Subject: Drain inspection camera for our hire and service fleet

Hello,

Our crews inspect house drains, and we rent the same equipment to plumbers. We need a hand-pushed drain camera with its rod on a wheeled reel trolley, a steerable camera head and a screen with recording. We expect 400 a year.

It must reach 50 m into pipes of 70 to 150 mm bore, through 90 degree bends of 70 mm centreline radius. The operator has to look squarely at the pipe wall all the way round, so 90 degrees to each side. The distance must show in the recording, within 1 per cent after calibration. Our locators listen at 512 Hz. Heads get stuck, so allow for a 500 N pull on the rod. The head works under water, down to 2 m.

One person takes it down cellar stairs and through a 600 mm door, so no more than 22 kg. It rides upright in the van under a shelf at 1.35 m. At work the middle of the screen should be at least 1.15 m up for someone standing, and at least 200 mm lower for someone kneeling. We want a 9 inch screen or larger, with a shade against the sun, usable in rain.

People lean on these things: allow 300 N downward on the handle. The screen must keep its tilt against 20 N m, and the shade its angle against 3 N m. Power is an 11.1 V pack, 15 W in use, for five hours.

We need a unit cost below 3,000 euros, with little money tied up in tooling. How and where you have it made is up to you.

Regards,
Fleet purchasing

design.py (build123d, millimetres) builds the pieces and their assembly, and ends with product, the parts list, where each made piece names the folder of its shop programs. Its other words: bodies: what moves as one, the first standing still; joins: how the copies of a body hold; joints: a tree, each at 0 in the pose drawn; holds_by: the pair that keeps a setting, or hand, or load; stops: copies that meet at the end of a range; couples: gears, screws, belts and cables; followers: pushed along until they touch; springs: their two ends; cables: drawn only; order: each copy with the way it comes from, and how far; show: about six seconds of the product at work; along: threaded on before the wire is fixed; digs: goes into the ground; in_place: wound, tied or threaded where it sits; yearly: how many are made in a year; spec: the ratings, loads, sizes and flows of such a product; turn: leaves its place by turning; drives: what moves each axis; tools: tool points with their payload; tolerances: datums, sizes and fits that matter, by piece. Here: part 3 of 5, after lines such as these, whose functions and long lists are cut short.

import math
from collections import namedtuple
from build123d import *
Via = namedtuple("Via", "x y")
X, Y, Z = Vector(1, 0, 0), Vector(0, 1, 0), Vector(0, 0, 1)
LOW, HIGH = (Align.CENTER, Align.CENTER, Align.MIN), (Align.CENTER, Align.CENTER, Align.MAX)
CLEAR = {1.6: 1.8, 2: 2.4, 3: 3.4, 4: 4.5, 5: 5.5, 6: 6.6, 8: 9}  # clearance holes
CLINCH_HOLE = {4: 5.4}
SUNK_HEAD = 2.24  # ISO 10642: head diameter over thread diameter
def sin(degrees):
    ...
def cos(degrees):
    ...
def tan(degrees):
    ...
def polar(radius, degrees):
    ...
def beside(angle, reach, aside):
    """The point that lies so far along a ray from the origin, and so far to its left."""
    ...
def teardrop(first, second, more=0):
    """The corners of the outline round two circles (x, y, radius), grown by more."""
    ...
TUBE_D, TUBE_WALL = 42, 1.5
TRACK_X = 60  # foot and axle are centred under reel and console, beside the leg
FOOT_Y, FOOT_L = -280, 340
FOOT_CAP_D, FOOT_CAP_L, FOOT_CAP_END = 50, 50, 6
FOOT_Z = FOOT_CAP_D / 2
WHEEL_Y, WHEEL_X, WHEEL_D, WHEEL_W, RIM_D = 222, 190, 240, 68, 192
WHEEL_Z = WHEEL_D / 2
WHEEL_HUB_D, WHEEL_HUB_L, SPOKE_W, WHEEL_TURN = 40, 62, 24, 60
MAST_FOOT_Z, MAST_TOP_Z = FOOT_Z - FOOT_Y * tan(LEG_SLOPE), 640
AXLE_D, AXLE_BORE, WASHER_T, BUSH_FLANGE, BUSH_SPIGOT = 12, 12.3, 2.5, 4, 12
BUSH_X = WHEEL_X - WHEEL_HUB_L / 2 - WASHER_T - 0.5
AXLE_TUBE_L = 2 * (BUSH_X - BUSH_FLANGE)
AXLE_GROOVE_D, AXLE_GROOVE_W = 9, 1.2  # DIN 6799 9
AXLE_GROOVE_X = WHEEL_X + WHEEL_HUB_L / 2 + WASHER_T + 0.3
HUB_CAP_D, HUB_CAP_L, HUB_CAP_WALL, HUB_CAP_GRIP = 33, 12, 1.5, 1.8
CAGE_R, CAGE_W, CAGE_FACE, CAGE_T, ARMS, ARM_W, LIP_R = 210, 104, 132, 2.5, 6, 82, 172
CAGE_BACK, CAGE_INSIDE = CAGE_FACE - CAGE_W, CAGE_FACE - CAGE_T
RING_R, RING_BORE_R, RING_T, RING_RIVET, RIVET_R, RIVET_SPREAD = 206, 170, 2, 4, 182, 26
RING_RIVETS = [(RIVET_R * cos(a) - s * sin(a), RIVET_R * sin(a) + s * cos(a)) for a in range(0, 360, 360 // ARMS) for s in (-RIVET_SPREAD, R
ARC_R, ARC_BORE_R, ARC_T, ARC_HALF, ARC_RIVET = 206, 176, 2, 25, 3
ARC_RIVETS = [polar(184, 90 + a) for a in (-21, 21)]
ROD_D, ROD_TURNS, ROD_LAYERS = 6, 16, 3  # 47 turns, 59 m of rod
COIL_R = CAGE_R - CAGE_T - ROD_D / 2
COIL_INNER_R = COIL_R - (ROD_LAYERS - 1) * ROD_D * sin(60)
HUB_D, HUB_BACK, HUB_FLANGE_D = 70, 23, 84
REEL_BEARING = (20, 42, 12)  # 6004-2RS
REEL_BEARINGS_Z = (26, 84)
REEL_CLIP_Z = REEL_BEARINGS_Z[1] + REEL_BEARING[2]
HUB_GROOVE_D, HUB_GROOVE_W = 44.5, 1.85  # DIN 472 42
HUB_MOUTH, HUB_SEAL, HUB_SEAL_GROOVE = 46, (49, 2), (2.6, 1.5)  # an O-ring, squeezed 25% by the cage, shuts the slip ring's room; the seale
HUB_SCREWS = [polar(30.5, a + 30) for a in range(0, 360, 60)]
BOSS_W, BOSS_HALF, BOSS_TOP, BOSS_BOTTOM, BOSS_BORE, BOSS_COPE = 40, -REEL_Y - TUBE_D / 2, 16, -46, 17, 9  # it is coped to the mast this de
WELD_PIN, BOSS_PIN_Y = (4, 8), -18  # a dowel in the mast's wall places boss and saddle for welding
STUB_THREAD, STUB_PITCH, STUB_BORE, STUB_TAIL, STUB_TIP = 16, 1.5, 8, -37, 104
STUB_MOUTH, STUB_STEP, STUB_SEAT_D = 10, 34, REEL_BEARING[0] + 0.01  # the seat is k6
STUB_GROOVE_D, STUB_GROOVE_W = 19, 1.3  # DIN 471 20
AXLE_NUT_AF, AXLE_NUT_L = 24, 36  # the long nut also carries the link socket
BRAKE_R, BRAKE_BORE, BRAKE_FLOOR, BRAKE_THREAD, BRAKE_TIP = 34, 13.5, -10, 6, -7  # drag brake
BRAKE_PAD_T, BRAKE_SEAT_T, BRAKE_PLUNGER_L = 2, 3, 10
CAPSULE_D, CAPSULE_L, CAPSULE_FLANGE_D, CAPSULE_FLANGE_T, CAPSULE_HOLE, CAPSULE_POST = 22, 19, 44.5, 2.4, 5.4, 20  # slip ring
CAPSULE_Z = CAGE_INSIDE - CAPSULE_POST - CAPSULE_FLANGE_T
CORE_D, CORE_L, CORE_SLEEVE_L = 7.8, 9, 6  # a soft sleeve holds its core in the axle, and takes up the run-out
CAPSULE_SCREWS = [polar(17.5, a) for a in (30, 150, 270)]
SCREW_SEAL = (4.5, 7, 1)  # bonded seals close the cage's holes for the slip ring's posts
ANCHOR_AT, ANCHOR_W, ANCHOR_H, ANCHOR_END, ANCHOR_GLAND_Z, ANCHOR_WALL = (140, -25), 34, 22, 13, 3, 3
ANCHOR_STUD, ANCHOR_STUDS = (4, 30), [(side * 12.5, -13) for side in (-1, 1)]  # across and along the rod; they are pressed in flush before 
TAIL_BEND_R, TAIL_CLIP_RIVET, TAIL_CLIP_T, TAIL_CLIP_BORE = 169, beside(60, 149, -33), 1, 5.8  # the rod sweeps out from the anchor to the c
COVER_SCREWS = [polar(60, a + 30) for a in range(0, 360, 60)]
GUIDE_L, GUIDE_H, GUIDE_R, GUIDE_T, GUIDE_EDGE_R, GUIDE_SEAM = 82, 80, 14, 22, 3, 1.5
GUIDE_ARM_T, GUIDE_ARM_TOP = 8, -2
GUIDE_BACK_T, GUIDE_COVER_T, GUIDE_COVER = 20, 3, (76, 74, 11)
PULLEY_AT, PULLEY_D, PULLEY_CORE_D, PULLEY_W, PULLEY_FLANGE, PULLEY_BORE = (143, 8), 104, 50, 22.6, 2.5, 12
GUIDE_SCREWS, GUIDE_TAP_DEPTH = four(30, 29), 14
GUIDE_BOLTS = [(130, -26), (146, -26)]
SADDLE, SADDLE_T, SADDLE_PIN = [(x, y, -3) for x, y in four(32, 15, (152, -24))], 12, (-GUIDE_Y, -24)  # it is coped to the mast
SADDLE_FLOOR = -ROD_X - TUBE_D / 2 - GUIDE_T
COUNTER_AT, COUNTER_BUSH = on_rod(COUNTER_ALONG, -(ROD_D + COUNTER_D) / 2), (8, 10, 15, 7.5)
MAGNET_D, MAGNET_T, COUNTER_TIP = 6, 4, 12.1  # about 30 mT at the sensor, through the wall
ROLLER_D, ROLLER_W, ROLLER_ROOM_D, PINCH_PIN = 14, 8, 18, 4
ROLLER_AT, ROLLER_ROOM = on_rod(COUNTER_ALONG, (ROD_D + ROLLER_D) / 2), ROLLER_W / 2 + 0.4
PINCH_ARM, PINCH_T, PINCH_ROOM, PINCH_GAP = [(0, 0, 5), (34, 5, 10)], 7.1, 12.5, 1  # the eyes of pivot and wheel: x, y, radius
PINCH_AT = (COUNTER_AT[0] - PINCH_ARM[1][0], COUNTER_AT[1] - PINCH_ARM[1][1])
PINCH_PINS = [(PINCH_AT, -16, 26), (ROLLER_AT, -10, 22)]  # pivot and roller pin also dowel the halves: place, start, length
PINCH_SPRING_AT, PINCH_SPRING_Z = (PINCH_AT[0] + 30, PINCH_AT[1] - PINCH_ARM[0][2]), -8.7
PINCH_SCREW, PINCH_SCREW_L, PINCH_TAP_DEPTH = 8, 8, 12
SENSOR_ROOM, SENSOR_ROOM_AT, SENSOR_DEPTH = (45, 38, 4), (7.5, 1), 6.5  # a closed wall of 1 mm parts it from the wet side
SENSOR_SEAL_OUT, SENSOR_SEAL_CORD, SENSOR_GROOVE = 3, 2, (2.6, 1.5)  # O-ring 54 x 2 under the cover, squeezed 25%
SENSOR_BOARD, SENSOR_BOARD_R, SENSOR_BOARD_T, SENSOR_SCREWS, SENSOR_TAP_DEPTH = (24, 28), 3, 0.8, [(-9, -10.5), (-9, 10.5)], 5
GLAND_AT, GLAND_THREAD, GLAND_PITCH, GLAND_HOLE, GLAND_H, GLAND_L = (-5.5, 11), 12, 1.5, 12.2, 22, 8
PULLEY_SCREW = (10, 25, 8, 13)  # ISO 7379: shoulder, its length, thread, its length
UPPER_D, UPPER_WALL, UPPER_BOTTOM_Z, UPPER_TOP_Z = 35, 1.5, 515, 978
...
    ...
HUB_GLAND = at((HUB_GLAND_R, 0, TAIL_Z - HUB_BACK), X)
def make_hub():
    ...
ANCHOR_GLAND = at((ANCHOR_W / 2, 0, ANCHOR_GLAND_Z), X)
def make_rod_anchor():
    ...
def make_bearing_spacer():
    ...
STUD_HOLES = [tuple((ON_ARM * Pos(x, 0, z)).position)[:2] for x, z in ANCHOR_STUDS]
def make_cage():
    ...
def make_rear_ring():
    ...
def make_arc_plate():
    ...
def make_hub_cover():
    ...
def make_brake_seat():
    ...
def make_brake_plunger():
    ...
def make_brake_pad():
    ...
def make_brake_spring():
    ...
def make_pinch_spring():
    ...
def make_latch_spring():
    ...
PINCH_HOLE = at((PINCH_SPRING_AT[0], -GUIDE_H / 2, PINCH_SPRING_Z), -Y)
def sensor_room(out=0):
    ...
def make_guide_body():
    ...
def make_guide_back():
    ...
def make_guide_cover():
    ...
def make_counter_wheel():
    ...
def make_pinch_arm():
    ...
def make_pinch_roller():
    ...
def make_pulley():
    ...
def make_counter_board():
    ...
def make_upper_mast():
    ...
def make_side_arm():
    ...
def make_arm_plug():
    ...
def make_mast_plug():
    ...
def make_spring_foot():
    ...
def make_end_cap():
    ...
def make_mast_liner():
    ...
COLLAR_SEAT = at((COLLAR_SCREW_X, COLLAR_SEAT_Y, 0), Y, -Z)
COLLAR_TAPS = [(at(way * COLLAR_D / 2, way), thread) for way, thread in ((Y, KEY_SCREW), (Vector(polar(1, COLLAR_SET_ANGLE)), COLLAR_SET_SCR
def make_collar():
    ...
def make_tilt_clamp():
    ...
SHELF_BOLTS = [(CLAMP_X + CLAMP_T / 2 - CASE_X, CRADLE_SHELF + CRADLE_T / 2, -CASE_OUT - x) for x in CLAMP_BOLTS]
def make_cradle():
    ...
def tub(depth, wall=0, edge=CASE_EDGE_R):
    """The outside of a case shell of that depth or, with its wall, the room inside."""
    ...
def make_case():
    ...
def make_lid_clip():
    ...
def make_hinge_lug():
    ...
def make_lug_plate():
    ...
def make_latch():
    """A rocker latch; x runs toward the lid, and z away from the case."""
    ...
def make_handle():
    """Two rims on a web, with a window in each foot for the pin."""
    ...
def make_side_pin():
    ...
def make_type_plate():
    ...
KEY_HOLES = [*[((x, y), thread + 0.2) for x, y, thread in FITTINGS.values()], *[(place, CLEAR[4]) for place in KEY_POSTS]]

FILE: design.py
def make_panel_seal():
    inside = lambda gap: tub(CASE_DEPTH, CASE_WALL + gap, 0)
    with BuildPart() as seal:
        extrude(Plane.YZ * bent_section(SCREEN_PANEL, SCREEN_PANEL_T, SCREEN_PANEL_T, PANEL_SEAL_T), CASE_W / 2, both=True)
        add(inside(PANEL_GAP - PANEL_SEAL_W), mode=Mode.INTERSECT)
        add(inside(PANEL_GAP + PANEL_SEAL_FOOT), mode=Mode.SUBTRACT)
        with BuildPart(mode=Mode.SUBTRACT):
            extrude(Plane.YZ * bent_section(SCREEN_PANEL, SCREEN_PANEL_T, SCREEN_PANEL_T), CASE_W / 2, both=True)
            add(inside(PANEL_GAP), mode=Mode.INTERSECT)
    return seal.part


def make_display_gasket():
    with BuildPart() as gasket:
        with BuildSketch():
            RectangleRounded(*DISPLAY[:2], 1)
            RectangleRounded(SCREEN_W + 1, SCREEN_H + 1, 1, mode=Mode.SUBTRACT)
        extrude(amount=DISPLAY_GASKET_T)
    return gasket.part


def make_key_panel():
    with BuildPart() as panel:
        with BuildSketch():
            add(outline(KEY_PANEL))
            for place, diameter in KEY_HOLES:
                with Locations(place):
                    Circle(diameter / 2, mode=Mode.SUBTRACT)
            with Locations(KEYBOARD_SLOT[:2]):
                SlotOverall(*KEYBOARD_SLOT[2:], mode=Mode.SUBTRACT)  # the keyboard's membrane covers it
        extrude(amount=KEY_PANEL_T)
    return panel.part


def make_battery_pad():
    with BuildPart() as pad:
        with BuildSketch():
            RectangleRounded(*BATTERY_PAD)
        extrude(amount=BATTERY_PAD_T)
    return pad.part


def make_main_board():
    with BuildPart() as board:
        with BuildSketch():
            RectangleRounded(*MAIN_BOARD, MAIN_BOARD_R)
            with Locations(*MAIN_HOLES):
                Circle(3.2 / 2, mode=Mode.SUBTRACT)
        extrude(amount=BOARD_T)
    return board.part


# ---- Neck and head


def spigot_grooves():
    return [groove(SPIGOT_GROOVE_D, *ends, HOSE_BORE) for ends in HOSE_GROOVES]


def make_rod_sleeve():
    diameter, depth, z = HOOK_HOLE
    with BuildPart() as sleeve:
        revolve(half_section(ROD_SLEEVE), Axis.Z)
        revolve(spigot_grooves(), Axis.Z, mode=Mode.SUBTRACT)
        add(bore(Pos(0, 0, SLEEVE_THREAD_Z[1]), SLEEVE_THREAD, SLEEVE_THREAD_Z[1] - SLEEVE_THREAD_Z[0]), mode=Mode.SUBTRACT)  # M15 x 1
        add(bore(at((0, -NECK_D / 2, z), -Y), diameter, depth), mode=Mode.SUBTRACT)  # for a hook spanner
    return sleeve.part


def make_hose_stem():
    with BuildPart() as stem:
        revolve(half_section(HOSE_STEM), Axis.Z)
        revolve([groove(STEM_GROOVE_D, *ends, HOSE_D) for ends in HOSE_GROOVES], Axis.Z, mode=Mode.SUBTRACT)
    return stem.part


def make_core_ferrule():
    with BuildPart() as ferrule:
        revolve(half_section(FERRULE), Axis.Z)
        with PolarLocations(FERRULE_WAY_R, FERRULE_WAYS):
            Hole(FERRULE_WAY / 2)  # five conductors and the coax pass here
    return ferrule.part


def make_rod_nut():
    with BuildPart() as piece:
        revolve(half_section(ROD_NUT), Axis.Z)
        revolve(groove(*NUT_GROOVE, NECK_D), Axis.Z, mode=Mode.SUBTRACT)
        revolve([groove(*JACKET_GROOVE, ROD_D), groove(*POTTING_KEY, ROD_D)], Axis.Z, mode=Mode.SUBTRACT)
        Box(NUT_AF, 2 * NECK_D, -CRIMP_END, align=HIGH, mode=Mode.INTERSECT)
    return piece.part


def make_neck_fitting():
    with BuildPart() as fitting:
        revolve(half_section(NECK_FITTING), Axis.Z)
        revolve([*spigot_grooves(), groove(*FITTING_GROOVE, HEAD_D)], Axis.Z, mode=Mode.SUBTRACT)
        with Locations(*[(side * (FITTING_AF + BODY_D) / 2, 0, FITTING_FLATS_Z) for side in (-1, 1)]):
            Box(BODY_D, BODY_D, BODY_D, align=LOW, mode=Mode.SUBTRACT)
    return fitting.part


def make_head_body():
    with BuildPart() as body:
        revolve(half_section(HEAD_BODY), Axis.Z)
        add(bore(Pos(0, 0, BODY_THREAD_Z[1]), BODY_THREAD, BODY_THREAD_Z[1] - BODY_THREAD_Z[0]), mode=Mode.SUBTRACT)  # M20 x 1
        add(bore(Pos(0, 0, CARRIER_END), FITTING_THREAD, CARRIER_END - FITTING_THREAD_END), mode=Mode.SUBTRACT)  # M16 x 1
    return body.part


def make_bearing_housing():
    with BuildPart() as housing:
        revolve(half_section(HOUSING), Axis.Z)
        revolve(groove(*HOUSING_GROOVE, HEAD_D), Axis.Z, mode=Mode.SUBTRACT)
        revolve(groove(*SEAL_GROOVE, SEAL_D), Axis.Z, mode=Mode.SUBTRACT)
        with Locations(*[(0, side * (HOUSING_AF + BODY_D) / 2, HOUSING_FLANGE_Z) for side in (-1, 1)]):
            Box(BODY_D, BODY_D, BODY_D, align=LOW, mode=Mode.SUBTRACT)  # flats for a spanner
        with Locations((0, 0, HOUSING_END)):
            Box(HEAD_D, DOG_W, DOG_L + 0.2, align=LOW, mode=Mode.SUBTRACT)
    return housing.part


def make_seal_sleeve():
    with BuildPart() as sleeve:
        revolve(half_section(SEAL_SLEEVE), Axis.Z)
    return sleeve.part


def make_roll_wiper():
    with BuildPart() as wiper:
        Cylinder(ROLL_WIPER_D / 2, WIPER_T, align=LOW)
        Hole(SEAL_D / 2)
    return wiper.part


def make_swivel_wiper():
    with BuildPart() as wiper:
        Cylinder(SWIVEL_WIPER_D / 2, WIPER_T, align=LOW)
        Hole(TRUNNION_D / 2)
    return wiper.part


def make_motor_carrier():
    above = (Align.CENTER, Align.MIN, Align.MAX)
    with BuildPart() as carrier:
        revolve(half_section(CARRIER), Axis.Z)
        with Locations(*[(0, side * (DOG_W - 0.1 + BODY_D) / 2, HOUSING_END) for side in (-1, 1)]):
            Box(BODY_D, BODY_D, BODY_D, align=LOW, mode=Mode.SUBTRACT)  # leaves the two dogs
        with Locations((0, CARRIER_FLAT_Y, CARRIER_FLAT_Z), (0, RIBBON_FLAT_Y, 0)):
            Box(BODY_D, BODY_D, BODY_L, align=above, mode=Mode.SUBTRACT)  # the head board and the slip ring's ribbon lie here
        for start, end, floor, side in ((HEAD_RING_Z[0], 0, 0, 1), (-BODY_L, CARRIER_END + BEACON_L + 0.5, BEACON_Y + BEACON_D / 2 + 0.05, -1)):
            with BuildSketch(Plane.XZ.offset(-floor)):
                with Locations((0, (start + end) / 2)):
                    SlotCenterToCenter(end - start, CARRIER_SLOT_W, rotation=90)  # for the slip ring's lug, and for the beacon
            extrude(amount=-side * BODY_D, mode=Mode.SUBTRACT)
        with Locations((0, 0, CARRIER_END)):
            Box(CARRIER_SLOT_W, BODY_D, BODY_D, align=HIGH, mode=Mode.SUBTRACT)  # the way for the leads of motor, beacon and contact plate
        add(bore(at((BODY_BORE / 2, 0, CARRIER_SCREW_Z), X), 3, BODY_BORE / 2), mode=Mode.SUBTRACT)  # M3
    return carrier.part


def cheek(side):
    """The outer face of one of the fork's cheeks, with y looking forward."""
    return at((side * FORK_FLAT, 0, 0), side * X, side * Y)


def gear_room(out=0):
    return outline(teardrop(*GEAR_ROOM, out))


CHEEK_PINS = {1: IDLERS_Z, -1: [SWIVEL_Z + SWIVEL_PIN_R]}
CHEEK_PIN_SEAT = FORK_FLAT - CHEEK_PIN_X + 0.55


def make_fork():
    with BuildPart() as fork:
        revolve(half_section(FORK), Axis.Z)
        revolve(groove(*FORK_GROOVE, SEAL_D), Axis.Z, mode=Mode.SUBTRACT)
        with Locations((0, 0, FORK_FLOOR)):
            Box(FORK_GAP, 2 * HEAD_D, HEAD_D, align=LOW, mode=Mode.SUBTRACT)
        for side in (-1, 1):
            with Locations(cheek(side) * Pos(0, CHEEK_START)):
                Box(HEAD_D, 2 * HEAD_D, HEAD_D, align=(Align.CENTER, Align.MIN, Align.MIN), mode=Mode.SUBTRACT)
            extrude(cheek(side) * band(gear_room, CHEEK_SEAL_OUT, CHEEK_GROOVE[0]), CHEEK_GROOVE[1], dir=-side * X, mode=Mode.SUBTRACT)
            add([tapped(cheek(side) * Pos(x, y), CHEEK_SCREW, CHEEK_TAP_DEPTH) for x, y in CHEEK_SCREWS], mode=Mode.SUBTRACT)
            add([bore(cheek(side) * Pos(0, z), CHEEK_PIN, CHEEK_PIN_SEAT) for z in CHEEK_PINS[side]], mode=Mode.SUBTRACT)
            add(bore(cheek(side) * Pos(0, SWIVEL_Z), TRUNNION_GLAND_D, FORK_FLAT - CHEEK_LIP_X), mode=Mode.SUBTRACT)
        add(bore(cheek(1) * Pos(0, SWIVEL_Z), CHEEK_LIP_BORE, 2 * FORK_FLAT), mode=Mode.SUBTRACT)
        for diameter, end in ((MOTOR_ROOM_D, MOTOR_SEAT_X), (8, SWIVEL_MOTOR_X), (3, FORK_FLAT)):
            add(bore(cheek(-1) * Pos(0, PINION_Z), diameter, FORK_FLAT + end), mode=Mode.SUBTRACT)
        add(bore(at((-SEAL_D, 0, FORK_CROSS_Z), -X), FORK_CROSS_D, SEAL_D), mode=Mode.SUBTRACT)  # the slip ring's leads go in here
    return fork.part


CHEEK_SPOT_Z = CHEEK_SCREW_TOP + (CHEEK_SPOT_D - CHEEK_SCREW_HEAD) / 2


def make_cheek_cover():
    length, width, depth = LEAD_WAY
    round_side = [(0, 0), (HEAD_D, 0), (HEAD_D, SWIVEL_Z), Via(HEAD_D * cos(45), SWIVEL_Z + HEAD_D / 2 * sin(45)), (0, SWIVEL_Z + HEAD_D / 2)]
    screw_seat = [(0, 0), (CLEAR[CHEEK_SCREW], 0), (CLEAR[CHEEK_SCREW], CHEEK_SPOT_Z - (CHEEK_SPOT_D - CLEAR[CHEEK_SCREW]) / 2), (CHEEK_SPOT_D, CHEEK_SPOT_Z), (CHEEK_SPOT_D, CHEEK_T), (0, CHEEK_T)]
    with BuildPart() as cover:
        extrude(outline(CHEEK_COVER), CHEEK_T + 1)
        revolve(Pos(0, 0, -FORK_FLAT) * outline(halved(round_side)), Axis((0, 0, -FORK_FLAT), Y), mode=Mode.INTERSECT)
        extrude(gear_room(), GEAR_ROOM_DEPTH, mode=Mode.SUBTRACT)
        with BuildSketch():
            with Locations((0, SWIVEL_Z - length / 2)):
                SlotCenterToCenter(length, width, rotation=90)
        extrude(amount=depth, mode=Mode.SUBTRACT)
        with Locations(*[(0, z) for z in IDLERS_Z]):
            Hole(IDLER_BORE / 2, depth)  # seats for the idlers' pins
        for x, y in CHEEK_SCREWS:
            revolve(Pos(x, y) * half_section(screw_seat), Axis((x, y, 0), Z), mode=Mode.SUBTRACT)
    return cover.part


def make_fork_board():
    with BuildPart() as board:
        with BuildSketch():
            RectangleRounded(*FORK_BOARD, FORK_BOARD_R)
        extrude(amount=FORK_BOARD_T)
    return board.part


def flatted(diameter, flat):
    """A round section with one flat, that far from its middle."""
    half = math.sqrt(diameter**2 / 4 - flat**2)
    return outline([(flat, -half), (flat, half), Via(-diameter / 2, 0)])


def make_pinion():
    with BuildPart() as pinion:
        extrude(gear_outline(PINION_TEETH), GEAR_W)
        extrude(flatted(MOTOR_SHAFT, MOTOR_FLAT), GEAR_W, mode=Mode.SUBTRACT)
    return pinion.part


def make_clutch_hub():
    with BuildPart() as hub:
        Cylinder(CLUTCH_HUB_D / 2, CLUTCH_L, align=LOW)
        extrude(flatted(MOTOR_SHAFT, MOTOR_FLAT), CLUTCH_L, mode=Mode.SUBTRACT)
    return hub.part


def make_idler():
    with BuildPart() as idler:
        extrude(gear_outline(IDLER_TEETH), GEAR_W)
        Hole(IDLER_BORE / 2)
    return idler.part


def make_swivel_wheel():
    with BuildPart() as wheel:
        revolve(half_section(SWIVEL_WHEEL), Axis.Z)
        extrude(gear_outline(WHEEL_TEETH), WHEEL_FACES[1], mode=Mode.INTERSECT)
    return wheel.part


def stop_sector():
    """The outline of the hollow trunnion's head, with x looking forward."""
    hub, flank = TRUNNION_FLANGE_D / 2, lambda radius: beside(SWIVEL_STOP, math.sqrt(radius**2 - CHEEK_PIN**2 / 4), CHEEK_PIN / 2)
    (x0, y0), (x1, y1) = flank(hub), flank(SECTOR_R + 1)
    return outline([(x0, -y0), Via(hub, 0), (x0, y0), (x1, y1), Via(-SECTOR_R - 1, 0), (x1, -y1)])


def make_trunnion():
    with BuildPart() as trunnion:
        revolve(half_section(TRUNNION), Axis.Z)
        extrude(stop_sector(), WHEEL_FACES[1], mode=Mode.INTERSECT)
    return trunnion.part


def make_trunnion_bush():
    with BuildPart() as bush:
        revolve(half_section(TRUNNION_BUSH), Axis.Z)
    return bush.part


SIGHT = at((0, 0, 0), X, Z)  # in the ball: z along the line of sight, and x along the swivel's axis


def make_camera_ball():
    """It swivels about z, and looks along x."""
    ledge = Plane(SIGHT).offset(LAMP_SEAT)
    with BuildPart() as ball:
        revolve(half_section(BALL), Axis.Z)
        split(bisect_by=Plane.YZ.offset(BALL_FACE), keep=Keep.BOTTOM)
        add([bore(at(side * Z * BALL_W / 2, side * Z), SWIVEL_WIPER_D + 0.1, WIPER_SEAT) for side in (-1, 1)], mode=Mode.SUBTRACT)
        add([bore(SIGHT * Pos(0, 0, BALL_FACE), diameter, BALL_FACE - floor) for diameter, floor in [(BEZEL_THREAD, BEZEL_THREAD_END), *BALL_BORES]], mode=Mode.SUBTRACT)
        with BuildSketch(ledge):
            Rectangle(CAMERA_POCKET, CAMERA_POCKET)
            with Locations(*CAMERA_RELIEFS):
                Circle(CAMERA_RELIEF_D / 2)
        extrude(amount=CAMERA_FLOOR - LAMP_SEAT, mode=Mode.SUBTRACT)
        with BuildSketch(ledge):
            SlotCenterToCenter(2 * LAMP_LEAD_R, LAMP_WAY_W, rotation=90)
        extrude(amount=LAMP_WAY_FLOOR - LAMP_SEAT, mode=Mode.SUBTRACT)
    return ball.part


def make_lens_hood():
    with BuildPart() as hood:
        Cylinder(HOOD_D / 2, HOOD_T, align=LOW)
        Hole(HOOD_BORE / 2)
    return hood.part


def make_bezel():
    with BuildPart() as bezel:
        revolve(half_section(BEZEL), Axis.Z)
        with Locations((0, 0, BEZEL_TOP)):
            Box(2 * BEZEL_THREAD, *BEZEL_SLOT, align=HIGH, mode=Mode.SUBTRACT)
    return bezel.part


def make_lamp_board():
    with BuildPart() as board:
        Cylinder(LAMP_BOARD_D / 2, LAMP_BOARD_T, align=LOW)
        Hole(LAMP_BOARD_BORE / 2)
    return board.part


def make_head_board():
    with BuildPart() as board:
        with BuildSketch():
            RectangleRounded(*HEAD_BOARD, HEAD_BOARD_R)
        extrude(amount=HEAD_BOARD_T)
    return board.part


# ---- Standard parts

SOCKET_AF = {1.6: 0.9, 2: 1.5, 3: 2.5, 4: 3, 5: 4, 6: 5, 8: 6}
CAP_HEAD = {2: 3.8, 3: 5.5, 4: 7, 5: 8.5, 6: 10}
BUTTON_HEAD = {3: (5.7, 1.65), 4: (7.6, 2.2), 6: (10.5, 3.3)}


def turned(corners):
    with BuildPart() as piece:
        revolve(half_section(corners), Axis.Z)
    return piece.part


def ring(inside, outside, height, start=0):
    return turned([(inside, start), (outside, start), (outside, start + height), (inside, start + height)])


def screw(d, length, head, top, socket):
    """A socket screw whose head has those corners, from the shank up."""
    with BuildPart() as piece:
        revolve(half_section([(0, -length), (d, -length, 0.12 * d), *head, (0, top)]), Axis.Z)
        with BuildSketch(Plane.XY.offset(top)):
            RegularPolygon(socket / 2, 6, major_radius=False)
        extrude(amount=-0.4 * d, mode=Mode.SUBTRACT)
    return piece.part


def cap_screw(d, length):
    return screw(d, length, [(d, 0), (CAP_HEAD[d], 0), (CAP_HEAD[d], d, 0.08 * d)], d, SOCKET_AF[d])


def button_screw(d, length):
    across, high = BUTTON_HEAD[d]
    return screw(d, length, [(d, 0), (across, 0), (across, 0.15 * high), Via(0.75 * across, 0.7 * high), (0.45 * across, high)], high, 0.6 * d)


def sunk_screw(d, length):
    return screw(d, length, [(d, d * (1 - SUNK_HEAD) / 2), (d * SUNK_HEAD, 0)], 0, 0.6 * d)


def set_screw(d, length):
    return screw(d, length, [(d, 0)], 0, d / 2)


def nut(d, flats, height):
    with BuildPart() as piece:
        with BuildSketch():
            RegularPolygon(flats / 2, 6, major_radius=False)
        extrude(amount=height)
        Hole(d / 2)
    return piece.part


def lock_nut():
    with BuildPart() as piece:
        with BuildSketch():
            RegularPolygon(10 / 2, 6, major_radius=False)
        extrude(amount=5.2)
        revolve(half_section([(0, 5.2), (9.4, 5.2), (8, 7), (0, 7)]), Axis.Z)
        Hole(6 / 2)
    return piece.part


def rivet(d, grip):
    across, high = 1.75 * d, 0.6 * d
    return turned([(0, -grip - high), Via(0.62 * across, -grip - 0.7 * high), (across, -grip), (d, -grip), (d, 0), (across, 0), Via(0.62 * across, 0.7 * high), (0, high)])


def dowel(d, length):
    return turned([(0, 0), (d, 0, 0.1 * d), (d, length, 0.1 * d), (0, length)])


def stud(d, length):
    return turned([(0, 0), (d, 0), (d, length, 0.12 * d), (0, length)])


def clinch_nut(d, across, height):
    return turned([(d, -0.9), (CLINCH_HOLE[d], -0.9), (CLINCH_HOLE[d], 0), (across, 0), (across, height), (d, height)])


def post(length):
    with BuildPart() as piece:
        with BuildSketch():
            RegularPolygon(POST_AF / 2, 6, major_radius=False)
        extrude(amount=length)
        with Locations((0, 0, 0), (0, 0, length)):
            Hole(4 / 2, min(10, length / 2))
    return piece.part


def o_ring(inside, cord):
    with BuildPart() as piece:
        Torus((inside + cord) / 2, cord / 2)
    return piece.part

def laid_ring(face, cord):
    """An O-ring that lies along the outline of a face."""
    path = face.outer_wire()
    with BuildPart() as piece:
        with BuildSketch(Plane(path @ 0, z_dir=path % 0)):
            Circle(cord / 2)
        sweep(path=path)
    return piece.part


def inner_ring(inside, outside, width):
    split, race = inside + 0.32 * (outside - inside), inside + 0.2 * (outside - inside)
    return turned([(inside, 0), (split, 0), (split, 0.29 * width), Via(race, width / 2), (split, 0.71 * width), (split, width), (inside, width)])


def outer_ring(inside, outside, width):
    split, balls = inside + 0.33 * (outside - inside), inside + 0.21 * (outside - inside)
    return turned([(split, 0), (outside, 0, 0.3), (outside, width, 0.3), (split, width), (split, 0.7 * width), Via(balls, width / 2), (split, 0.3 * width)])


def flanged_bush(inside, outside, flange_d, length):
    return turned([(inside + 0.04, 1 - length), (outside, 1 - length, 0.3), (outside, 0), (flange_d, 0), (flange_d, 1), (inside + 0.04, 1)])


def circlip(seat, width, thickness, lug):
    """DIN 471 on a shaft's groove; with a negative width and lug, DIN 472 in a bore's."""
    with BuildPart() as clip:
        with BuildSketch():
            add(outline([polar(seat / 2, -82), Via(0, seat / 2), polar(seat / 2, 262), polar(seat / 2 + lug, 262), polar(seat / 2 + lug, 240), polar(seat / 2 + 0.6 * width, 236), Via(0, seat / 2 + width),
                         polar(seat / 2 + 0.6 * width, -56), polar(seat / 2 + lug, -60), polar(seat / 2 + lug, -82)]))
            with Locations(*[polar(seat / 2 + 0.6 * lug, a) for a in (251, -71)]):
                Circle(abs(lug) / 6, mode=Mode.SUBTRACT)
        extrude(amount=thickness)
    return clip.part


def e_clip():
    with BuildPart() as clip:
        with BuildSketch():
            Circle(18.5 / 2)
            Circle(AXLE_GROOVE_D / 2, mode=Mode.SUBTRACT)
            add(outline([(0, 3.8), (0, -3.8), (4, -3.8), (10, -5), (10, 5), (4, 3.8)]), mode=Mode.SUBTRACT)
        extrude(amount=1.1)
    return clip.part


def disc_spring():
    return turned([(6.2, 0.3), (12.5, 0), (12.5, 0.7), (6.2, 1)])


def gland():
    with BuildPart() as piece:
        with BuildSketch():
            RegularPolygon(15 / 2, 6, major_radius=False)
        extrude(amount=3.5)
        revolve(half_section([(0, -GLAND_L), (GLAND_THREAD, -GLAND_L), (GLAND_THREAD, 5.5), (16.7, 5.5), (16.7, 17), (12, GLAND_H), (0, GLAND_H)]), Axis.Z)
        Hole(5 / 2)
    return piece.part


# ---- Bought units


def make_wheel_rim():
    with BuildPart() as rim:
        add(ring(RIM_D - 6, RIM_D, WHEEL_W - 8, 4 - WHEEL_W / 2))
        add(ring(AXLE_BORE, WHEEL_HUB_D - 10, WHEEL_HUB_L, -WHEEL_HUB_L / 2))
        with PolarLocations(WHEEL_HUB_D / 2 - 4, 9):
            Box(8, 2.5, WHEEL_HUB_L - 4)
        for angle in range(0, 360, 120):
            with BuildSketch(Plane.XY.offset(8).rotated((0, 0, angle))):
                add(outline([(10, -SPOKE_W * 0.7), (45, -SPOKE_W / 2, -60), (RIM_D / 2 - 22, -SPOKE_W / 2, -20), (RIM_D / 2 - 5, -SPOKE_W * 0.9), (RIM_D / 2 - 1, 0), (RIM_D / 2 - 5, SPOKE_W * 0.9),
                             (RIM_D / 2 - 22, SPOKE_W / 2, -20), (45, SPOKE_W / 2, -60), (10, SPOKE_W * 0.7)]))
            extrude(amount=20)
    return rim.part


def make_tyre():
    half = WHEEL_W / 2
    with BuildPart() as tyre:
        revolve(half_section([(RIM_D, -half, -3), (WHEEL_D, -half, -12), (WHEEL_D, half, -12), (RIM_D, half, -3)]), Axis.Z)
        for z in (-18, -6, 6, 18):
            revolve(groove(WHEEL_D - 5, z - 1.5, z + 1.5, WHEEL_D + 1), Axis.Z, mode=Mode.SUBTRACT)
    return tyre.part


def make_foot_cap():
    mouth = FOOT_CAP_END - FOOT_CAP_L
    return turned([(0, 0), (TUBE_D - 1.2, 0), (TUBE_D - 1.2, mouth), (FOOT_CAP_D - 3, mouth, -1), (FOOT_CAP_D, -12), (FOOT_CAP_D, FOOT_CAP_END, -7), (0, FOOT_CAP_END)])


def make_hub_cap():
    inside = HUB_CAP_D - 2 * HUB_CAP_WALL - 0.1
    return turned([(0, HUB_CAP_L - HUB_CAP_WALL), (inside, HUB_CAP_L - HUB_CAP_WALL, -1.5), (inside, 0), (HUB_CAP_D, 0), (HUB_CAP_D, HUB_CAP_L, -3), (0, HUB_CAP_L)])


def make_tail_clip():
    """A P-clip; the rod runs along x, beside the rivet."""
    radius = TAIL_CLIP_BORE / 2 + TAIL_CLIP_T
    with BuildPart() as clip:
        with BuildSketch():
            with Locations((0, TAIL_CLIP_REACH / 2 - 2)):
                Rectangle(8, TAIL_CLIP_REACH + 4)
            Circle((ARC_RIVET + 0.1) / 2, mode=Mode.SUBTRACT)
        extrude(amount=2 * TAIL_CLIP_T)
        with Locations(at((0, TAIL_CLIP_REACH, radius + 0.1), X)):
            Cylinder(radius, 8)
            Hole(TAIL_CLIP_BORE / 2)
    return clip.part


def make_grip():
    start, end = GRIP_X
    return turned([(SIDE_ARM_D - 0.9, start), (GRIP_FLANGE_D, start, -1.5), (GRIP_FLANGE_D, start + 5, -1.5), (GRIP_D, start + 6), (GRIP_D, end - 6), (GRIP_FLANGE_D, end - 5, -1.5), (GRIP_FLANGE_D, end, -1.5), (SIDE_ARM_D - 0.9, end)])


def make_brake_knob():
    with BuildPart() as knob:
        with BuildSketch(Plane.XY.offset(10)):
            Circle(16)
            with PolarLocations(19, 7):
                Circle(5.5, mode=Mode.SUBTRACT)
        extrude(amount=11)
        Cylinder(6, 10, align=LOW)
        Cylinder(BRAKE_THREAD / 2, 16, align=HIGH)
    return knob.part


def make_clamp_lever():
    with BuildPart() as lever:
        for x, z, wide, high in ((0, 13, 16, 11), (45, 18, 13, 8), (112, 23, 14, 7)):
            with BuildSketch(Plane((x, 0, z), x_dir=Y, z_dir=X)):
                Ellipse(wide / 2, high / 2)
        loft()
        fillet(lever.edges().group_by(Axis.X)[-1], 1.5)
        revolve(half_section([(0, 5), (25, 5, -2), (25, 20, -5), (0, 20)]), Axis.Z)
    return lever.part


def make_lever_stud():
    return turned([(0, -32), (CLAMP_SCREW, -32, 1), (CLAMP_SCREW, 0), (16, 0), (16, 5), (0, 5)])


def make_mast_lever():
    """An adjustable clamping lever, 45 long."""
    with BuildPart() as lever:
        for x, z, wide, high in ((0, 14, 8.5, 7), (14, 17, 7.5, 6), (29, 24, 9, 6), (45, 27, 9.5, 5.5)):
            with BuildSketch(Plane((x, 0, z), x_dir=Y, z_dir=X)):
                Ellipse(wide / 2, high / 2)
        loft()
        fillet(lever.edges().group_by(Axis.X)[-1], 1.4)
        revolve(half_section([(0, 4), (14, 4), (12.4, 20, -1), (0, 20)]), Axis.Z)
    return lever.part


def make_mast_lever_stud():
    return turned([(0, -COLLAR_SCREW_L), (COLLAR_SCREW, -COLLAR_SCREW_L, 0.5), (COLLAR_SCREW, 0), (10, 0, 0.5), (10, 4), (0, 4)])


def make_shoulder_screw():
    shoulder, length, thread, threaded = PULLEY_SCREW
    return screw(thread, threaded, [(thread, 0), (shoulder - 0.03, 0), (shoulder - 0.03, length), (16, length), (16, length + 7, 0.6)], length + 7, 5)


def make_rod_coil():
    turns = [CAGE_BACK + CAGE_T + ROD_D * (k + 0.5) for k in range(ROD_TURNS)]
    with BuildPart() as coil:
        with BuildSketch(Plane.XZ):
            with Locations(*[(r, z) for r in (COIL_R, COIL_INNER_R) for z in turns]):
                Circle(ROD_D / 2 - 0.02)
            with Locations(((COIL_R + COIL_INNER_R) / 2, (turns[0] + turns[-1]) / 2)):
                Rectangle(COIL_R - COIL_INNER_R + 2, turns[-1] - turns[0] + 2)
        revolve(axis=Axis.Z)
    return coil.part


def make_capsule():
    with BuildPart() as capsule:
        revolve(half_section([(0, 6), (CORE_D + 0.06, 6), (CORE_D + 0.06, 0), (CAPSULE_FLANGE_D, 0), (CAPSULE_FLANGE_D, CAPSULE_FLANGE_T), (CAPSULE_D, CAPSULE_FLANGE_T),
                              (CAPSULE_D, CAPSULE_L, 1), (0, CAPSULE_L)]), Axis.Z)
        with Locations(*CAPSULE_SCREWS):
            Hole(CAPSULE_HOLE / 2)
    return capsule.part


def make_link_socket():
    """M12 A, front mount M16 x 1.5."""
    with BuildPart() as socket:
        with BuildSketch():
            RegularPolygon(19 / 2, 6, major_radius=False)
        extrude(amount=3)
        revolve(half_section([(0, -10), (16, -10, 0.6), (16, 0), (15, 3), (15, 10, 0.4), (0, 10)]), Axis.Z)
        revolve(groove(8.4, 1, 10, 12), Axis.Z, mode=Mode.SUBTRACT)
    return socket.part


def make_link_plug():
    """M12 A, angled; z = 0 is the socket's seat, and the lead leaves along x."""
    with BuildPart() as plug:
        revolve(half_section([(0, 10.2), (8.7, 10.2), (8.7, 1.5), (12, 1.5), (12, 10.2), (20, 10.2, 0.8), (20, 17, 0.8), (18, 17), (18, 36, -6), (0, 36)]), Axis.Z)
        with Locations(at((0, 0, 27), X)):
            Cone(8, 5, 32, align=LOW)
    return plug.part


def panel_part(thread, depth, front):
    """A part that goes through the panel from the front, with those corners before it."""
    return turned([(0, -depth), (thread, -depth, 0.5), (thread, 0), *front])


def make_push_button():
    return panel_part(12, 18, [(14, 0), (14, 1.5, 0.6), (9, 1.5), (9, 3.5, -1), (0, 3.5)])


def make_main_switch():
    with BuildPart() as switch:
        with BuildSketch():
            RectangleRounded(20, 34, 2)
        extrude(amount=3)
        with BuildSketch(Plane.XY.offset(3)):
            RectangleRounded(15, 28, 1.5)
        extrude(amount=2.5, taper=10)
        Cylinder(16 / 2, 24, align=HIGH)
    return switch.part


def make_stick_base(boot):
    lean, shaft = STICK_SWING, 2.5
    mouth = lambda z: 2 * (shaft / cos(lean) + (z - STICK_PIVOT) * tan(lean))
    with BuildPart() as base:
        add(panel_part(16, 26, [(boot, 0), (boot, 3, -1.5), (0.72 * boot, 6), (15, 14, -1), (mouth(14), 14), (mouth(STICK_PIVOT), STICK_PIVOT), (0, STICK_PIVOT)]))
        with Locations((0, 0, STICK_PIVOT)):
            Sphere(5.05, mode=Mode.SUBTRACT)
    return base.part


def make_stick(height, knob):
    with BuildPart() as stick:
        revolve(half_section([(0, STICK_PIVOT), (5, STICK_PIVOT), (5, 17), (knob - 2, 19), (knob, height, -3), (0, height)]), Axis.Z)
        with Locations((0, 0, STICK_PIVOT)):
            Sphere(5)
    return stick.part


def make_keyboard():
    left, bottom, margin = KEYS_X - KEY_PITCH / 2, KEYS_Y - KEY_PITCH / 2, 1
    right, top = left + KEY_ROWS[0] * KEY_PITCH, bottom + len(KEY_ROWS) * KEY_PITCH
    space = range(4, 10)
    with BuildPart() as keyboard:
        extrude(outline([(left - margin, bottom - margin, -10), (right + margin, bottom - margin, -10), (right + margin, top - 18, -4), (right - 50, top - 18, -4), (right - 50, top, -4), (left - margin, top, -4)]), 0.5)
        with BuildSketch(Plane.XY.offset(0.5)):
            with Locations(*[(KEYS_X + (k + row % 2 * (row > 1) / 2) * KEY_PITCH - (row == 5) * KEY_PITCH / 2, KEYS_Y + row * KEY_PITCH) for row, keys in enumerate(KEY_ROWS) for k in range(keys - (row == 5)) if row or k not in space]):
                RectangleRounded(KEY_SIZE, KEY_SIZE - 1, 3)
            with Locations((KEYS_X + (space[0] + space[-1]) / 2 * KEY_PITCH, KEYS_Y)):
                RectangleRounded((len(space) - 1) * KEY_PITCH + KEY_SIZE, KEY_SIZE - 1, 3)
            with Locations((right - 8, top - 30)):
                SlotOverall(15, 11)
        extrude(amount=1)
    return keyboard.part


def make_display():
    width, height, depth = DISPLAY
    with BuildPart() as display:
        with Locations((0, 0, -DISPLAY_GAP)):
            Box(width, height, depth - DISPLAY_GAP, align=HIGH)
            Box(SCREEN_W, SCREEN_H, DISPLAY_GAP + 1, align=LOW)
        with Locations(*[(x, y, -DISPLAY_GAP) for x, y in DISPLAY_STUDS]):
            Box(16, 12, DISPLAY_EAR_T - DISPLAY_GAP, align=HIGH)
            Cylinder(4, DISPLAY_GAP, align=LOW)
            Hole(CLEAR[3] / 2, depth)
    return display.part


def make_recorder():
    with BuildPart() as recorder:
        with BuildSketch():
            RectangleRounded(*RECORDER, 3)
            with Locations(*RECORDER_HOLES):
                Circle(3.2 / 2, mode=Mode.SUBTRACT)
        extrude(amount=BOARD_T)
        Box(26, 26, 9, align=LOW)  # processor under its heat sink
        with Locations((-20, -23), (0, -23), (20, -23), (-14, 23), (14, 23)):
            Box(14, 6, 7, align=LOW)  # sockets
    return recorder.part


def block(length, width, height, radius):
    with BuildPart() as piece:
        Box(length, width, height, align=LOW)
        fillet(piece.edges().filter_by(Axis.X), radius)
    return piece.part


def make_lock_pin():
    """A detent pin with its pull ring; it hangs from the top of the ring."""
    d, length = LOCK_PIN
    with BuildPart() as pin:
        with Locations((0, 0, -LOCK_RING_D / 2)):
            Torus(LOCK_RING_D / 2 - 1.2, 1.2, rotation=(90, 0, 0))
        with Locations((0, 0, -LOCK_RING_D)):
            add(turned([(0, -length), (d, -length, 1), (d, -5), (9, -5), (9, -3), (7, -3), (7, 4, -1), (0, 4)]))
    return pin.part


def make_neck_spring():
    """Its end turns are closed."""
    open_turns = NECK_TURNS - 2
    opening = (NECK_L - NECK_WIRE - NECK_TURNS * NECK_END_PITCH) / open_turns
    rise = lambda turns: NECK_WIRE / 2 + NECK_END_PITCH * turns + opening * min(max(turns - 1, 0), open_turns)
    wire = Edge.make_spline([(along_neck(rise(k / 8)) * Pos(*polar((NECK_D - NECK_WIRE) / 2, 45 * k))).position for k in range(8 * NECK_TURNS + 1)])
    with BuildPart() as spring:
        with BuildSketch(Plane(wire @ 0, z_dir=wire % 0)):
            Circle(NECK_WIRE / 2)
        sweep(path=wire, is_frenet=True)
    return spring.part


def make_neck_hose():
    """Its ends are drawn as they are before the stems go in."""
    on = lambda length: along_neck(length).position
    with BuildPart() as hose:
        with BuildLine() as middle:
            Line(on(HOSE_END), on(NECK_SEAT))
            ThreePointArc(on(NECK_SEAT), on(NECK_L / 2), on(NECK_L - NECK_SEAT))
            Line(on(NECK_L - NECK_SEAT), on(NECK_L - HOSE_END))
        with BuildSketch(Plane.XY.offset(HOSE_END)):
            Circle(HOSE_D / 2)
            Circle(HOSE_BORE / 2, mode=Mode.SUBTRACT)
        sweep(path=middle.wire())
    return hose.part


def gearmotor(diameter, length, gearhead):
    with BuildPart() as motor:
        revolve(half_section([(0, -length), (diameter, -length, 0.3), (diameter, 0, 0.2), (MOTOR_SHAFT + 0.1, 0), (MOTOR_SHAFT + 0.1, -3), (0, -3)]), Axis.Z)
        revolve(groove(diameter - 0.4, -gearhead - 0.3, -gearhead, 2 * diameter), Axis.Z, mode=Mode.SUBTRACT)
    return motor.part


def make_roll_shaft():
    with BuildPart() as shaft:
        with Locations((0, 0, 0.5)):
            Cylinder(MOTOR_SHAFT / 2, 3.4, align=HIGH)
        extrude(flatted(MOTOR_SHAFT - 0.04, MOTOR_FLAT - 0.02), ROLL_SHAFT_L)
    return shaft.part


def make_swivel_shaft():
    with BuildPart() as shaft:
        Cylinder(MOTOR_SHAFT / 2, GEAR_X - SWIVEL_MOTOR_X + 2.9, align=HIGH)
        extrude(flatted(MOTOR_SHAFT - 0.04, MOTOR_FLAT - 0.02), GEAR_W)
    return shaft.part


def make_ring_rotor():
    hub = (ROLL_BEARINGS_Z[1] + ROLL_BEARING[2], ROLL_BEARINGS_Z[0])
    with BuildPart() as rotor:
        add([ring(ROLL_BEARING[0] + 0.05, HEAD_RING_HUB_D, hub[1] - hub[0], hub[0]), ring(HEAD_RING_HUB_D, HEAD_RING_GAP_D, HEAD_RING_Z[1] - HEAD_RING_Z[0] - 2.2, HEAD_RING_Z[0] + 1.1)])
        add(bore(at((-SEAL_D, 0, FORK_CROSS_Z), -X), FORK_CROSS_D, SEAL_D), mode=Mode.SUBTRACT)  # its leads leave inward
    return rotor.part


def make_ring_stator():
    back, front = HEAD_RING_Z
    with BuildPart() as stator:
        add(ring(HEAD_RING_HUB_D + 0.1, ROLL_BEARING[1] - 0.04, front - back, back))
        revolve(groove(HEAD_RING_GAP_D + 0.1, back + 1, front - 1, HEAD_RING_HUB_D), Axis.Z, mode=Mode.SUBTRACT)
        with Locations((0, RIBBON_FLAT_Y, back)):
            Box(CARRIER_SLOT_W - 0.1, 1.5, front - back, align=(Align.CENTER, Align.MAX, Align.MIN))  # the lug that holds it still
    return stator.part


def make_contact_plug():
    """Its pins are drawn as they sit, pressed in by 0.7; their solder tails stand out behind."""
    diameter, _, tail_length = PLUG_PIN
    with BuildPart() as plug:
        with Locations((0, 0, PLUG_FACE)):
            Cylinder((PLUG_BORE - 0.1) / 2, PLUG_T, align=LOW)
        with Locations(*[(*polar(k * CONTACT_PITCH, 180 * k), CONTACT_FACE) for k in range(CONTACT_WAYS)]):
            Cylinder(diameter / 2, PLUG_SEAT + tail_length - CONTACT_FACE, align=LOW)
    return plug.part


def stripped_rod(end):
    return turned([(0, end), (ROD_D, end), (ROD_D, JACKET_Z), (GLASS_D, JACKET_Z), (GLASS_D, FERRULE_Z), (0, FERRULE_Z)])


def make_potting():
    """It fills the rod nut on both sides of the ferrule's flange, and the ways between; the leads in it aren't drawn."""
    behind = [(FERRULE_D, FERRULE_SEAT), (NUT_ROOM_D, FERRULE_SEAT), (NUT_ROOM_D, NUT_FLOOR), (ROD_D, NUT_FLOOR), (ROD_D, JACKET_Z), (GLASS_D, JACKET_Z), (GLASS_D, FERRULE_END), (FERRULE_D, FERRULE_END)]
    with BuildPart() as resin:
        revolve([half_section(behind), groove(0, FERRULE_Z, CONTACT_BACK, SPLICE_D)], Axis.Z)
        revolve(groove(*POTTING_KEY, 0), Axis.Z)
        with Locations((0, 0, FERRULE_SEAT)), PolarLocations(FERRULE_WAY_R, FERRULE_WAYS):
            Cylinder(FERRULE_WAY / 2, FERRULE_FLANGE_T, align=LOW)
    return resin.part


def make_cheek_screw():
    return screw(CHEEK_SCREW, 4, [(CHEEK_SCREW, (CHEEK_SCREW - CHEEK_SCREW_HEAD) / 2), (CHEEK_SCREW_HEAD, 0)], 0, SOCKET_AF[CHEEK_SCREW])


def make_camera():
    with BuildPart() as camera:
        Box(CAMERA_W, CAMERA_W, CAMERA_L, align=HIGH)
        Cylinder(LENS_D / 2, LENS_L, align=LOW)
    return camera.part


# ---- Places in the product

SIDES = (-1, 1)


def on_axle(side, x):
    return at((TRACK_X + side * x, WHEEL_Y, WHEEL_Z), side * X, Y)


def on_reel(z, spot=(0, 0), way=Z):
    return REEL * at((*spot, z), way, X)


def on_brake(z, way=Z):
    return on_reel(z, (0, -BRAKE_R), way)


def on_guide(spot, z, way=Z):
    return GUIDE * at((*spot, z), way, X)


def on_console(spot, z, way=Z):
    return CONSOLE * at((*spot, z), way, X)


def on_panel(name):
    return on_console(FITTINGS[name][:2], PANEL_TOP)


def under_panel(thread):
    return [on_console((x, y), PANEL_Z, -Z) for x, y, size in FITTINGS.values() if size == thread]


def on_hinge(side, x, way=1):
    return CONSOLE * at((side * x, HINGE_Y, HINGE_Z), side * way * X)


def on_latch(side):
    return CONSOLE * at((SIDE_PIN_X, side * LATCH_Y, SIDE_PIN_Z), X, Z)


def on_swivel(x, z, way=1):
    return HEAD * at((x, 0, z), way * X, Z)


def in_groove(place, sizes):
    return place * Pos(0, 0, sum(sizes[1:]) / 2)


DISPLAY_SEAT = CONSOLE * SCREEN * Pos(0, 0, -SCREEN_PANEL_T / 2)
HUB_SOCKET = on_reel(-BOSS_W / 2 - AXLE_NUT_L, way=-Z)
PLUGS = [on_panel("camera link") * Rot(0, 0, 232), on_panel("counter link") * Rot(0, 0, 240), HUB_SOCKET * Rot(0, 0, -90)]
PULLEY_Z = GUIDE_T - GUIDE_ARM_T - PULLEY_SCREW[1] / 2
LEVER = CLAMP * at((CLAMP_SCREW_X, CLAMP_SEAT, CLAMP_T / 2), -Y, -Z)
HANDLE = CONSOLE * Pos(SIDE_PIN_X, 0, SIDE_PIN_Z) * Rot(0, HANDLE_SWING, 0)
CORD_TOP = (CONSOLE * Pos(CORD_EYE) * Pos(-RIB_T / 2 - CORD_D, 0, 0)).position
LUG_OUTSIDE = LID_LUG_X + LUG_W / 2
BEHIND_WALL = at((0, 0, -CASE_WALL), -Z, X)
MAST_LEVER = Pos(0, 0, COLLAR_Z) * COLLAR_SEAT * Pos(0, 0, COLLAR_SPACER[2])
TAIL_CLIP = REEL * at((*TAIL_CLIP_RIVET, CAGE_INSIDE), -Z, Z.cross(TAIL_CLIP_WAY))
TAIL_GLANDS = (ANCHOR * ANCHOR_GLAND, on_reel(HUB_BACK) * HUB_GLAND)
COUNTER_BOARD = on_guide(COUNTER_AT, SENSOR_DEPTH - GUIDE_BACK_T) * Rot(0, 180, 0)
PINCH_SEAT = on_guide(PINCH_SPRING_AT, PINCH_SPRING_Z, -Y)
SPIGOTS, ROD_ENDS, SOCKETS = (NECK, FITTING), (NECK, ANCHOR), (NECK, ANCHOR, FITTING)

if __name__ == "__main__":
    washer, clip, foot_cap, rim, tyre, axle_bush = ring(13, 24, WASHER_T), e_clip(), make_foot_cap(), make_wheel_rim(), make_tyre(), make_axle_bush()
    reel_inner, reel_outer, roll_inner, roll_outer = inner_ring(*REEL_BEARING), outer_ring(*REEL_BEARING), inner_ring(*ROLL_BEARING), outer_ring(*ROLL_BEARING)
    m3x6, m4x8, m4x10, m4x12, m6x20 = button_screw(3, 6), button_screw(4, 8), button_screw(4, 10), button_screw(4, 12), button_screw(6, 20)
    socket, plug, button, lug, lug_plate, lid_clip, latch = make_link_socket(), make_link_plug(), make_push_button(), make_hinge_lug(), make_lug_plate(), make_lid_clip(), make_latch()
    assembly = Compound(children=[
        LEG * make_leg(),  # Leg-1
        Pos(TRACK_X, FOOT_Y, FOOT_Z) * make_foot_tube(),  # Foot tube-1
        Pos(TRACK_X, WHEEL_Y, WHEEL_Z) * make_axle_tube(),  # Axle tube-1
        Pos(0, 0, MAST_FOOT_Z) * make_lower_mast(),  # Lower mast-1
        *[on_axle(side, AXLE_TUBE_L / 2) * axle_bush for side in SIDES],  # Axle bush
        REEL * make_reel_boss(),  # Reel boss-1
        on_guide((0, 0), GUIDE_T) * make_guide_saddle(),  # Guide saddle-1
        *[place * dowel(*WELD_PIN) for place in (REEL * at((BOSS_HALF + TUBE_WALL, BOSS_PIN_Y, 0), -X), on_guide(SADDLE_PIN, GUIDE_T + SADDLE_FLOOR + TUBE_WALL, -Z))],  # Weld pin
        *[at((TRACK_X + side * FOOT_L / 2, FOOT_Y, FOOT_Z), side * X) * foot_cap for side in SIDES],  # Foot cap
        on_axle(1, 0) * make_wheel_axle(),  # Wheel axle-1
        *[on_axle(side, x) * washer for x in (BUSH_X + 0.2, AXLE_GROOVE_X - WASHER_T) for side in SIDES],  # Wheel washer
        *[on_axle(side, WHEEL_X) * Rot(0, 0, WHEEL_TURN) * rim for side in SIDES],  # Wheel rim
        *[on_axle(side, WHEEL_X) * tyre for side in SIDES],  # Tyre
        *[on_axle(side, AXLE_GROOVE_X + 0.05) * clip for side in SIDES],  # Wheel clip
        *[on_axle(side, WHEEL_X + WHEEL_HUB_L / 2 - HUB_CAP_GRIP) * make_hub_cap() for side in SIDES],  # Hub cap

        REEL * make_stub_axle(),  # Stub axle-1
        on_reel(-BOSS_W / 2, way=-Z) * make_axle_nut(),  # Axle nut-1
        on_reel(HUB_BACK) * make_hub(),  # Hub-1
        *[on_reel(z) * reel_inner for z in REEL_BEARINGS_Z],  # Reel bearing inner
        *[on_reel(z) * reel_outer for z in REEL_BEARINGS_Z],  # Reel bearing outer
        on_reel(REEL_BEARINGS_Z[0] + REEL_BEARING[2]) * make_bearing_spacer(),  # Bearing spacer-1
        on_reel(REEL_CLIP_Z + 0.05) * circlip(STUB_GROOVE_D, 2.6, 1.2, 4),  # Axle circlip-1
        on_reel(REEL_CLIP_Z + 0.05) * circlip(HUB_GROOVE_D, -4.1, 1.75, -5.9),  # Hub circlip-1
        on_reel(CAGE_INSIDE - HUB_SEAL_GROOVE[1] / 2) * o_ring(*HUB_SEAL),  # Hub seal-1
        on_reel(CAGE_FACE) * make_cage(),  # Cage-1
        *[on_reel(CAGE_FACE, spot) * m4x12 for spot in HUB_SCREWS],  # Hub screw
        on_reel(CAGE_BACK - RING_T) * make_rear_ring(),  # Rear ring-1
        *[on_reel(CAGE_BACK + CAGE_T, spot) * rivet(RING_RIVET, CAGE_T + RING_T) for spot in RING_RIVETS],  # Ring rivet
        on_reel(CAGE_INSIDE - ARC_T) * make_arc_plate(),  # Arc plate-1
        TAIL_CLIP * make_tail_clip(),  # Tail clip-1
        *[on_reel(CAGE_FACE, spot) * rivet(ARC_RIVET, CAGE_T + ARC_T) for spot in [*ARC_RIVETS, TAIL_CLIP_RIVET]],  # Arc rivet
        on_reel(CAPSULE_Z) * make_capsule(),  # Hub slip ring body-1
        on_reel(CAPSULE_Z - CORE_L) * ring(4, CORE_D, CORE_L + 5.9),  # Hub slip ring core-1

        on_reel(STUB_TIP - CORE_SLEEVE_L) * ring(CORE_D - 0.3, STUB_MOUTH + 0.3, CORE_SLEEVE_L),  # Core sleeve-1
        *[on_reel(CAGE_INSIDE, spot, -Z) * post(CAPSULE_POST) for spot in CAPSULE_SCREWS],  # Slip ring post
        *[on_reel(z, spot, way) * m4x8 for z, way in ((CAPSULE_Z, -Z), (CAGE_FACE + SCREW_SEAL[2], Z)) for spot in CAPSULE_SCREWS],  # Slip ring screw
        *[on_reel(CAGE_FACE, spot) * ring(*SCREW_SEAL) for spot in CAPSULE_SCREWS],  # Screw seal
        ANCHOR * make_rod_anchor(),  # Rod anchor-1
        *[on_reel(CAGE_FACE, spot, -Z) * stud(*ANCHOR_STUD) for spot in STUD_HOLES],  # Anchor stud
        *[on_reel(CAGE_INSIDE - ANCHOR_H, spot, -Z) * nut(4, 7, 3.2) for spot in STUD_HOLES],  # Anchor nut
        *[place * gland() for place in TAIL_GLANDS],  # Tail gland
        ANCHOR * stripped_rod(ROD_TAIL_Z),  # Rod tail-1
        on_reel(CAGE_FACE) * make_hub_cover(),  # Hub cover-1
        *[on_reel(CAGE_INSIDE, spot, -Z) * m4x8 for spot in COVER_SCREWS],  # Cover screw
        REEL * make_rod_coil(),  # Rod coil-1
        on_brake(BRAKE_TIP - 16, -Z) * make_brake_knob(),  # Brake knob-1
        on_brake(BRAKE_TIP) * make_brake_seat(),  # Brake seat-1
        on_brake(BRAKE_TIP + BRAKE_SEAT_T) * make_brake_spring(),  # Brake spring-1
        on_brake(HUB_BACK - BRAKE_PAD_T - BRAKE_PLUNGER_L) * make_brake_plunger(),  # Brake plunger-1
        on_brake(HUB_BACK - BRAKE_PAD_T) * make_brake_pad(),  # Brake pad-1

        GUIDE * make_guide_body(),  # Guide body-1
        GUIDE * make_guide_back(),  # Guide back-1
        on_guide((0, 0), -GUIDE_BACK_T - GUIDE_COVER_T) * make_guide_cover(),  # Guide cover-1
        *[on_guide(spot, -GUIDE_BACK_T - GUIDE_COVER_T, -Z) * cap_screw(4, 35) for spot in GUIDE_SCREWS],  # Guide screw
        *[on_guide(spot, GUIDE_T - GUIDE_ARM_T, -Z) * sunk_screw(6, 16) for spot in GUIDE_BOLTS],  # Guide bolt
        on_guide((0, 0), SENSOR_GROOVE[1] / 2 - GUIDE_BACK_T) * laid_ring(sensor_room(SENSOR_SEAL_OUT), SENSOR_SEAL_CORD),  # Sensor seal-1
        on_guide(COUNTER_AT, 0.2 - PINCH_ROOM + PINCH_T) * flanged_bush(*COUNTER_BUSH),  # Counter bush-1
        on_guide(COUNTER_AT, 0) * make_counter_wheel(),  # Counter wheel-1
        on_guide(COUNTER_AT, -COUNTER_TIP) * dowel(MAGNET_D, MAGNET_T),  # Counter magnet-1
        COUNTER_BOARD * make_counter_board(),  # Counter board-1
        *[COUNTER_BOARD * Pos(x, y, SENSOR_BOARD_T) * cap_screw(2, 5) for x, y in SENSOR_SCREWS],  # Sensor screw
        on_guide(GLAND_AT, -GUIDE_BACK_T - GUIDE_COVER_T, -Z) * gland(),  # Gland-1
        on_guide(GLAND_AT, -GUIDE_BACK_T) * nut(GLAND_THREAD, 15, 2.8),  # Gland nut-1
        on_guide(PINCH_AT, 0.2 - PINCH_ROOM) * make_pinch_arm(),  # Pinch arm-1
        on_guide(*PINCH_PINS[0][:2]) * dowel(PINCH_PIN, PINCH_PINS[0][2]),  # Pinch pivot-1
        on_guide(*PINCH_PINS[1][:2]) * dowel(PINCH_PIN, PINCH_PINS[1][2]),  # Roller pin-1
        on_guide(ROLLER_AT, 0) * make_pinch_roller(),  # Pinch roller-1
        PINCH_SEAT * make_pinch_spring(),  # Pinch spring-1
        GUIDE * PINCH_HOLE * set_screw(PINCH_SCREW, PINCH_SCREW_L),  # Pinch screw-1
        on_guide(PULLEY_AT, PULLEY_Z) * make_pulley(),  # Pulley-1
        *[on_guide(PULLEY_AT, PULLEY_Z + side * PULLEY_W / 2, side * Z) * flanged_bush(10, PULLEY_BORE, 18, 10) for side in SIDES],  # Pulley bush
        on_guide(PULLEY_AT, GUIDE_T - GUIDE_ARM_T, -Z) * make_shoulder_screw(),  # Pulley screw-1
        on_guide(PULLEY_AT, GUIDE_T) * nut(8, 13, 4),  # Pulley nut-1

        Pos(0, 0, MAST_TOP_Z) * make_mast_liner(),  # Mast liner-1
        Pos(0, 0, COLLAR_Z) * make_collar(),  # Collar-1
        Pos(0, 0, COLLAR_Z) * COLLAR_TAPS[1][0] * set_screw(COLLAR_SET_SCREW, (COLLAR_D - TUBE_D) / 2),  # Collar screw-1
        Pos(0, 0, COLLAR_Z) * COLLAR_SEAT * ring(*COLLAR_SPACER),  # Mast lever spacer-1
        MAST_LEVER * make_mast_lever_stud(),  # Mast lever stud-1
        MAST_LEVER * make_mast_lever(),  # Mast lever-1
        at((0, COLLAR_D / 2, COLLAR_Z), Y) * cap_screw(KEY_SCREW, 16),  # Key screw-1
        Pos(0, 0, UPPER_BOTTOM_Z) * make_upper_mast(),  # Upper mast-1
        Pos(0, 0, UPPER_TOP_Z) * make_mast_plug(),  # Mast plug-1
        Pos(0, 0, GAS_TOP_Z) * turned(GAS_BODY),  # Gas spring body-1
        Pos(0, 0, GAS_FOOT_Z) * turned(GAS_ROD),  # Gas spring rod-1
        Pos(0, 0, GAS_FOOT_Z) * make_spring_foot(),  # Spring foot-1
        at((0, TUBE_D / 2, GAS_FOOT_Z - SPRING_FOOT_H / 2), Y) * button_screw(SPRING_FOOT_SCREW, 10),  # Spring foot screw-1
        Pos(0, 0, ARM_Z) * make_side_arm(),  # Side arm-1
        at((SIDE_ARM_END, 0, ARM_Z), X) * make_arm_plug(),  # Arm plug-1
        at((0, 0, ARM_Z), X) * make_grip(),  # Grip-1
        Pos(STOP_PIN_X, 0, ARM_Z + 0.5 - SIDE_ARM_D / 2) * dowel(*STOP_PIN),  # Stop pin-1
        CLAMP * make_tilt_clamp(),  # Tilt clamp-1
        at((SIDE_ARM_END, 0, ARM_Z), X) * make_end_cap(),  # End cap-1
        at((SIDE_ARM_END + END_CAP_T, 0, ARM_Z), X) * sunk_screw(END_SCREW, 20),  # End screw-1
        LEVER * make_lever_stud(),  # Lever stud-1
        LEVER * make_clamp_lever(),  # Lever-1
        CONSOLE * make_cradle(),  # Cradle-1
        *[CONSOLE * at(spot, Y) * m6x20 for spot in SHELF_BOLTS],  # Shelf screw
        *[on_console(spot, -CASE_DEPTH - CRADLE_T, -Z) * button_screw(6, 16) for spot in CRADLE_SCREWS],  # Cradle screw

        CONSOLE * make_case(),  # Case-1
        *[on_latch(side) * latch for side in SIDES],  # Latch
        *[on_latch(side) * at((LATCH_SPRING_AT, 0, LATCH_LIFT), -Z) * make_latch_spring() for side in SIDES],  # Latch spring
        HANDLE * make_handle(),  # Handle-1
        *[CONSOLE * at((SIDE_PIN_X, side * SIDE_PIN_Y[0], SIDE_PIN_Z), side * Y) * make_side_pin() for side in SIDES],  # Side pin
        CONSOLE * side_wall(0, PLATE_Z) * make_type_plate(),  # Type plate-1
